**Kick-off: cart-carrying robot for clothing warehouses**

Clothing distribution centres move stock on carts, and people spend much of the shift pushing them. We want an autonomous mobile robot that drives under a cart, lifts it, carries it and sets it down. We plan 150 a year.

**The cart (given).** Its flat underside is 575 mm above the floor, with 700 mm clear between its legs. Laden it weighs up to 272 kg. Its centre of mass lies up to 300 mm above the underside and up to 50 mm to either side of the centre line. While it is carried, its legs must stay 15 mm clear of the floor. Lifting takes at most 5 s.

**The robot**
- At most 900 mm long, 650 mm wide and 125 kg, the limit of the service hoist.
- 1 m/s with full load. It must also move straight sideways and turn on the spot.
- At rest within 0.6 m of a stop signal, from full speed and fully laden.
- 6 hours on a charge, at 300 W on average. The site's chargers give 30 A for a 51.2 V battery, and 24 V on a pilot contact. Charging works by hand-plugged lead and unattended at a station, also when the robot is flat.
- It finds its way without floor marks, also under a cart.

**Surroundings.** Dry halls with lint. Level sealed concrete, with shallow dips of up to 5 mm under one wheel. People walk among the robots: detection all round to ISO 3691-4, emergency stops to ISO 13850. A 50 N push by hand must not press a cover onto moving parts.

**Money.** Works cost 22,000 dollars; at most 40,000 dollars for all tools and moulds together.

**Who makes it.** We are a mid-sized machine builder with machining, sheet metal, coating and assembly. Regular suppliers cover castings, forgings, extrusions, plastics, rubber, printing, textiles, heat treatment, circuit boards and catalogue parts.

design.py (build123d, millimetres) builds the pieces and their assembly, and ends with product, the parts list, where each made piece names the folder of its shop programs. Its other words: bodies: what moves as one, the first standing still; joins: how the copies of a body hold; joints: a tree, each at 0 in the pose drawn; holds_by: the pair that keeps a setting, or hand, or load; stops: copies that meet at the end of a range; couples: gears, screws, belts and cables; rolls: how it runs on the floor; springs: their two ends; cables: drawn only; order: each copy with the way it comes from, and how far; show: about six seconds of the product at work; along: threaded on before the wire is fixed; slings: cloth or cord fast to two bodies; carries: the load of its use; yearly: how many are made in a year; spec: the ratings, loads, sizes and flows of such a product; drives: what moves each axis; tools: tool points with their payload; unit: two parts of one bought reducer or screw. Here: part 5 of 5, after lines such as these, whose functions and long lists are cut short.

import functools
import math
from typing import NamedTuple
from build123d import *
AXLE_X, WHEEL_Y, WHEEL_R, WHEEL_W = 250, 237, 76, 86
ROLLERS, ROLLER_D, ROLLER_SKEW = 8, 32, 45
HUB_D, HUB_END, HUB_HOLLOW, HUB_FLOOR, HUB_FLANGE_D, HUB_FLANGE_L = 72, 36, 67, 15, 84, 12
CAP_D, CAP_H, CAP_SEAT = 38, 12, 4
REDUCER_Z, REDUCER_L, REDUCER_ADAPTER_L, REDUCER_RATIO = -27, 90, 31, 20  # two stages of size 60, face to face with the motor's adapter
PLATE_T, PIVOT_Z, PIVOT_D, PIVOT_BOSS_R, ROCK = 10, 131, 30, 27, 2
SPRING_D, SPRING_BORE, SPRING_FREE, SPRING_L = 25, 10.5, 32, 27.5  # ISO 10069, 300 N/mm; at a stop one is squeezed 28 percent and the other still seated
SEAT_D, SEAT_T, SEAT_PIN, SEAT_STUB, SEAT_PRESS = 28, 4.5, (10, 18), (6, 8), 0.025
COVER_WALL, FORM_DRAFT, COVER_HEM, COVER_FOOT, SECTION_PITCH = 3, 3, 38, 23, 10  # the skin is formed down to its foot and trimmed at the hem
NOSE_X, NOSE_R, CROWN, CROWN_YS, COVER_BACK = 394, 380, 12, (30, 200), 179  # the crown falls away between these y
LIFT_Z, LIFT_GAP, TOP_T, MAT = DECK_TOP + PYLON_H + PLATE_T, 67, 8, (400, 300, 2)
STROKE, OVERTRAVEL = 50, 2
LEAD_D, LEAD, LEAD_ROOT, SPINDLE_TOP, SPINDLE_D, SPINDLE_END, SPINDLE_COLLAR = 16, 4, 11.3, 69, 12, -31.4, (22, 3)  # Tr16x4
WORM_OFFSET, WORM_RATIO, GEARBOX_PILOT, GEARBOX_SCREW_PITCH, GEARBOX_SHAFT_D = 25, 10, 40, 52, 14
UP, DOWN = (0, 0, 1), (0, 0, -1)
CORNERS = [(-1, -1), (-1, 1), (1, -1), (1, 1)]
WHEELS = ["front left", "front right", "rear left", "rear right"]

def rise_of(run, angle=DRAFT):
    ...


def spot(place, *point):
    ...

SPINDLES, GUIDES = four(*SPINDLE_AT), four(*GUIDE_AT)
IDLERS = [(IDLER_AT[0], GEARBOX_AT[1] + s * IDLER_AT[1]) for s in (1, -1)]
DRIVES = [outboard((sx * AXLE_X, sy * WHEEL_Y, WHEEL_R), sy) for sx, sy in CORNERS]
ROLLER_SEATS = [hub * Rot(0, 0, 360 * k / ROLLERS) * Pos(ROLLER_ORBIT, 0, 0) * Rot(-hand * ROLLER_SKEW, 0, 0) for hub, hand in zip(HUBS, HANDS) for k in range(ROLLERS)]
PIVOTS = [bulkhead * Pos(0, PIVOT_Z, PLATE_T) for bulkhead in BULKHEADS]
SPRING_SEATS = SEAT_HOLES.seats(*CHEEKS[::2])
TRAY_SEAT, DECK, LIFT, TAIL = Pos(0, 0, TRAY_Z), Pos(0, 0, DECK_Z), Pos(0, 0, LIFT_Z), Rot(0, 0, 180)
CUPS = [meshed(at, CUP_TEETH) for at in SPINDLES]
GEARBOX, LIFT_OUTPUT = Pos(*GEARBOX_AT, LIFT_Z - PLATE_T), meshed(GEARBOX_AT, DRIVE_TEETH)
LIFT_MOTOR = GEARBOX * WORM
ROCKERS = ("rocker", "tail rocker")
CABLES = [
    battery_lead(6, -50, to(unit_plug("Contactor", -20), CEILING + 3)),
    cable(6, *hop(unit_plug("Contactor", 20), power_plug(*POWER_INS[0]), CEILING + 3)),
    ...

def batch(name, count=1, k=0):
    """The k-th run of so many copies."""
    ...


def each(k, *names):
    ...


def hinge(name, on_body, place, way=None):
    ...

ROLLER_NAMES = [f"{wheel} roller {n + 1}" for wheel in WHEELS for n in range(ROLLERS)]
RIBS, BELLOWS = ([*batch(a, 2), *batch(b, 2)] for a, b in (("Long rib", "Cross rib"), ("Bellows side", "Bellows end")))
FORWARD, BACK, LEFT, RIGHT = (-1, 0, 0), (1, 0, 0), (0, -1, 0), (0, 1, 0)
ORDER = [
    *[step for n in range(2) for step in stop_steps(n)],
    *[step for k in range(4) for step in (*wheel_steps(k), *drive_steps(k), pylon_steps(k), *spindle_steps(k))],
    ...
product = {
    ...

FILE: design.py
    "joints": [
        *[{**hinge(rocker, "frame", pivot, BACK), "range": [-ROCK, ROCK], "holds_by": "load"} for rocker, pivot in zip(ROCKERS, PIVOTS)],  # passive: the floor sets them
        *[hinge(f"{wheel} {part}", ROCKERS[k // 2], DRIVES[k], (0, 1, 0)) for k, wheel in enumerate(WHEELS) for part in ("wheel", "rotor")],
        *[hinge(name, f"{WHEELS[n // ROLLERS]} wheel", ROLLER_SEATS[n]) for n, name in enumerate(ROLLER_NAMES)],
        {"name": "lift", "type": "slide", "on": "frame", "moves": "platform", "at": [*GUIDES[0], LIFT_Z + LIFT_GAP], "axis": list(UP), "range": [-OVERTRAVEL, STROKE + OVERTRAVEL]},
        hinge("lift drive", "frame", LIFT_OUTPUT),
        hinge("lift rotor", "frame", LIFT_MOTOR),
        *[hinge(f"screw {k + 1}", "frame", cup) for k, cup in enumerate(CUPS)],
        *[hinge(f"idler {k + 1}", "frame", LIFT * Pos(*at)) for k, at in enumerate(IDLERS)],
    ],
    "stops": [
        *[{"joint": ROCKERS[k // 2], "at": sx * s * ROCK, "between": [f"Axle cheek-{k // 2 * 2 + 1}", f"Stop block-{k + 1}"]} for k, (sx, s) in enumerate(CORNERS)],
        {"joint": "lift", "at": -OVERTRAVEL, "between": ["Top plate-1", "Guide housing-1"]},
        {"joint": "lift", "at": STROKE + OVERTRAVEL, "between": ["Guide washer-1", "Guide housing-1"]},
    ],
    "springs": [{"copy": f"Rocker spring-{k + 1}", "from": [ROCKERS[k // 2], list(spot(seat, 0, 0, SEAT_T))], "to": ["frame", list(spot(seat, 0, 0, SEAT_T + SPRING_L))]} for k, seat in enumerate(SPRING_SEATS)],
    "couples": [
        *[{"follows": f"{wheel} rotor", "drive": f"{wheel} wheel", "ratio": REDUCER_RATIO, "between": each(k, "Reducer input", "Reducer output"), "unit": True} for k, wheel in enumerate(WHEELS)],
        *[{"follows": f"screw {k + 1}", "drive": "lift", "ratio": -360 / LEAD, "between": each(k, "Lift screw", "Lift nut")} for k in range(4)],
        *[{"follows": f"screw {k + 1}", "drive": "screw 1", "between": [f"Cup pulley-{k + 1}", "Cup pulley-1"], "belt": "Belt-1"} for k in range(1, 4)],
        *[{"follows": f"idler {k + 1}", "drive": "screw 1", "between": [f"Idler roller-{k + 1}", "Cup pulley-1"], "belt": "Belt-1", "crossed": True} for k in range(2)],
        {"follows": "lift drive", "drive": "screw 1", "between": ["Drive pulley-1", "Cup pulley-1"], "belt": "Belt-1"},
        {"follows": "lift rotor", "drive": "lift drive", "ratio": WORM_RATIO, "between": ["Worm-1", "Worm wheel shaft-1"], "unit": True},
    ],
    "drives": [
        *[{"joint": f"{wheel} wheel", "by": each(k, "Wheel motor stator", "Wheel motor rotor"), "rated": 23, "peak": 44, "speed": 900, "brake": True} for k, wheel in enumerate(WHEELS)],
        # 0.64 N m through worm (0.82) and belt (0.96), less 0.8 N m in the bushes, on screws of 0.35; the driver limits the peak
        {"joint": "lift", "by": ["Lift motor stator-1", "Lift motor rotor-1"], "rated": 3200, "peak": 5000, "speed": 15, "brake": True},
    ],
    "tools": [{"on": "Top plate-1", "at": [0, 0, LIFT_Z + LIFT_GAP + TOP_T], "payload_kg": 272}],

    "rolls": {"along": list(FORWARD), "wheels": [[f"{wheel} wheel", *batch("Roller tread", ROLLERS, k)] for k, wheel in enumerate(WHEELS)]},
    "slings": [[panel, "frame", "platform"] for panel in BELLOWS],
    # 51.2 V from the battery, 50 A breaker behind the hatch. The on and off switch goes to the pack's remote input, which cuts both its outlets.
    # Through the contactor to the power board's M5 terminals (85 A, 10 mm2; 41 A rated, 76 A at the peaks that the drivers are set to). The board fuses
    #   four wheel drivers and the brake chopper at 20 A and the lift driver at 10 A, each on an XT60 (30 A, 2.5 mm2). What a full pack refuses of a
    #   stop's 263 J and 660 W goes to the chopper, which takes 1090 W at 60 V.
    # 24 V 8 A from the converter, on the battery's 10 A outlet: computer and control board (5 A, for lights, brakes and driver logic). Through diodes,
    #   this rail or the jack (24 V 3 A, for a flat battery) feeds the safety controller, and that the speed monitors and scanners.
    # Charger and dock bring 24 V 0.5 A on their pilot contact. Each pilot has a lead to the control board, where it feeds the board's controller and
    #   the charge relay's coil through diodes, and wakes the pack: so a robot charges when it is flat or switched off. The board reads the pack by CAN
    #   and switches the relay's coils (contacts 30 A). A second lead takes each pilot to its own channel's pilot input, so that only the side whose
    #   pilot is made closes: until then socket and dock contacts are dead, and the dock's bare pads stay dead while the socket charges.
    # A plug in the socket, live or not, opens two break contacts that go straight to the safety controller, which then allows no driving.
    #   The dock's pads only touch: there the relay's auxiliary contact bars driving until the current is off.
    # Each driver has a cable to its motor's phases and brake, and two from the control board: one with CAN and 24 V, and one without any standing supply
    #   for two run lines, two torque-off channels and the brake release. The safety controller tests these lines by pulses, and trips on a short.
    # Each wheel's encoder goes to its axle's speed monitor, and on to its driver. From the four wheel speeds the safety controller has speed and
    #   direction; it switches the scanners' fields by them, and holds the robot to 0.3 m/s while the small field for cart and dock is on.
    # The safety controller reads two scanners, which together see all round, two stop buttons and the reset button. On a trip it drops both run lines;
    #   on either, each driver brakes at 1.5 m/s2, the limit of all moves (0.8 s and 0.47 m from full speed). Torque-off channels and contactor drop,
    #   which sets the brakes, at standstill or within 50 ms of a wheel's leaving that ramp. The stop needs neither control board logic nor computer.
    # The lift's screws lock themselves, so its driver has the run lines on its torque-off inputs and stops at once. It reads its own encoder and
    #   both limit switches and lights the lift lamp; its three leads rise in a pylon.
    # The key switch must be held to free the four wheel brakes, through diodes past their drivers. Its only feed is a safe output of the safety controller,
    #   which its second contact asks for. That output comes on only at standstill with the torque off, and drops on either stop button or above 0.3 m/s.
    # The computer feeds and reads the lidar (24 V), two cameras (5 V) and the radio with its aerial, and commands the control board,
    #   which reads the start button and switches four corner lights and the front lamp.
    # Cables are drawn on their shortest ways: their plugs, ties, the panel's earth strap and the sleeve in the pylon are left out
    "cables": CABLES,
    "order": ORDER,
    "show": [
        {"move": {"roll": 300}, "seconds": 1.3},
        {"move": {"lift": STROKE}, "seconds": 3.4, "steady": True},
        {"light": True, "seconds": 0.3},
        {"move": {"roll": 0}, "seconds": 1.5},
    ],
    "carries": [{"on": ["Mat-1"], "newtons": 2670}],
    "spec": {
        "size": [2 * round(NOSE_X + rise_of(WHEEL_R - COVER_HEM, FORM_DRAFT)), 2 * (WHEEL_Y + HUB_END + CAP_H), LIFT_Z + LIFT_GAP + TOP_T + MAT[2]],
        "grams": 100000,
        "volts": 51.2,
        "watts": 300,  # on average
        "run_hours": 6,
    },
}
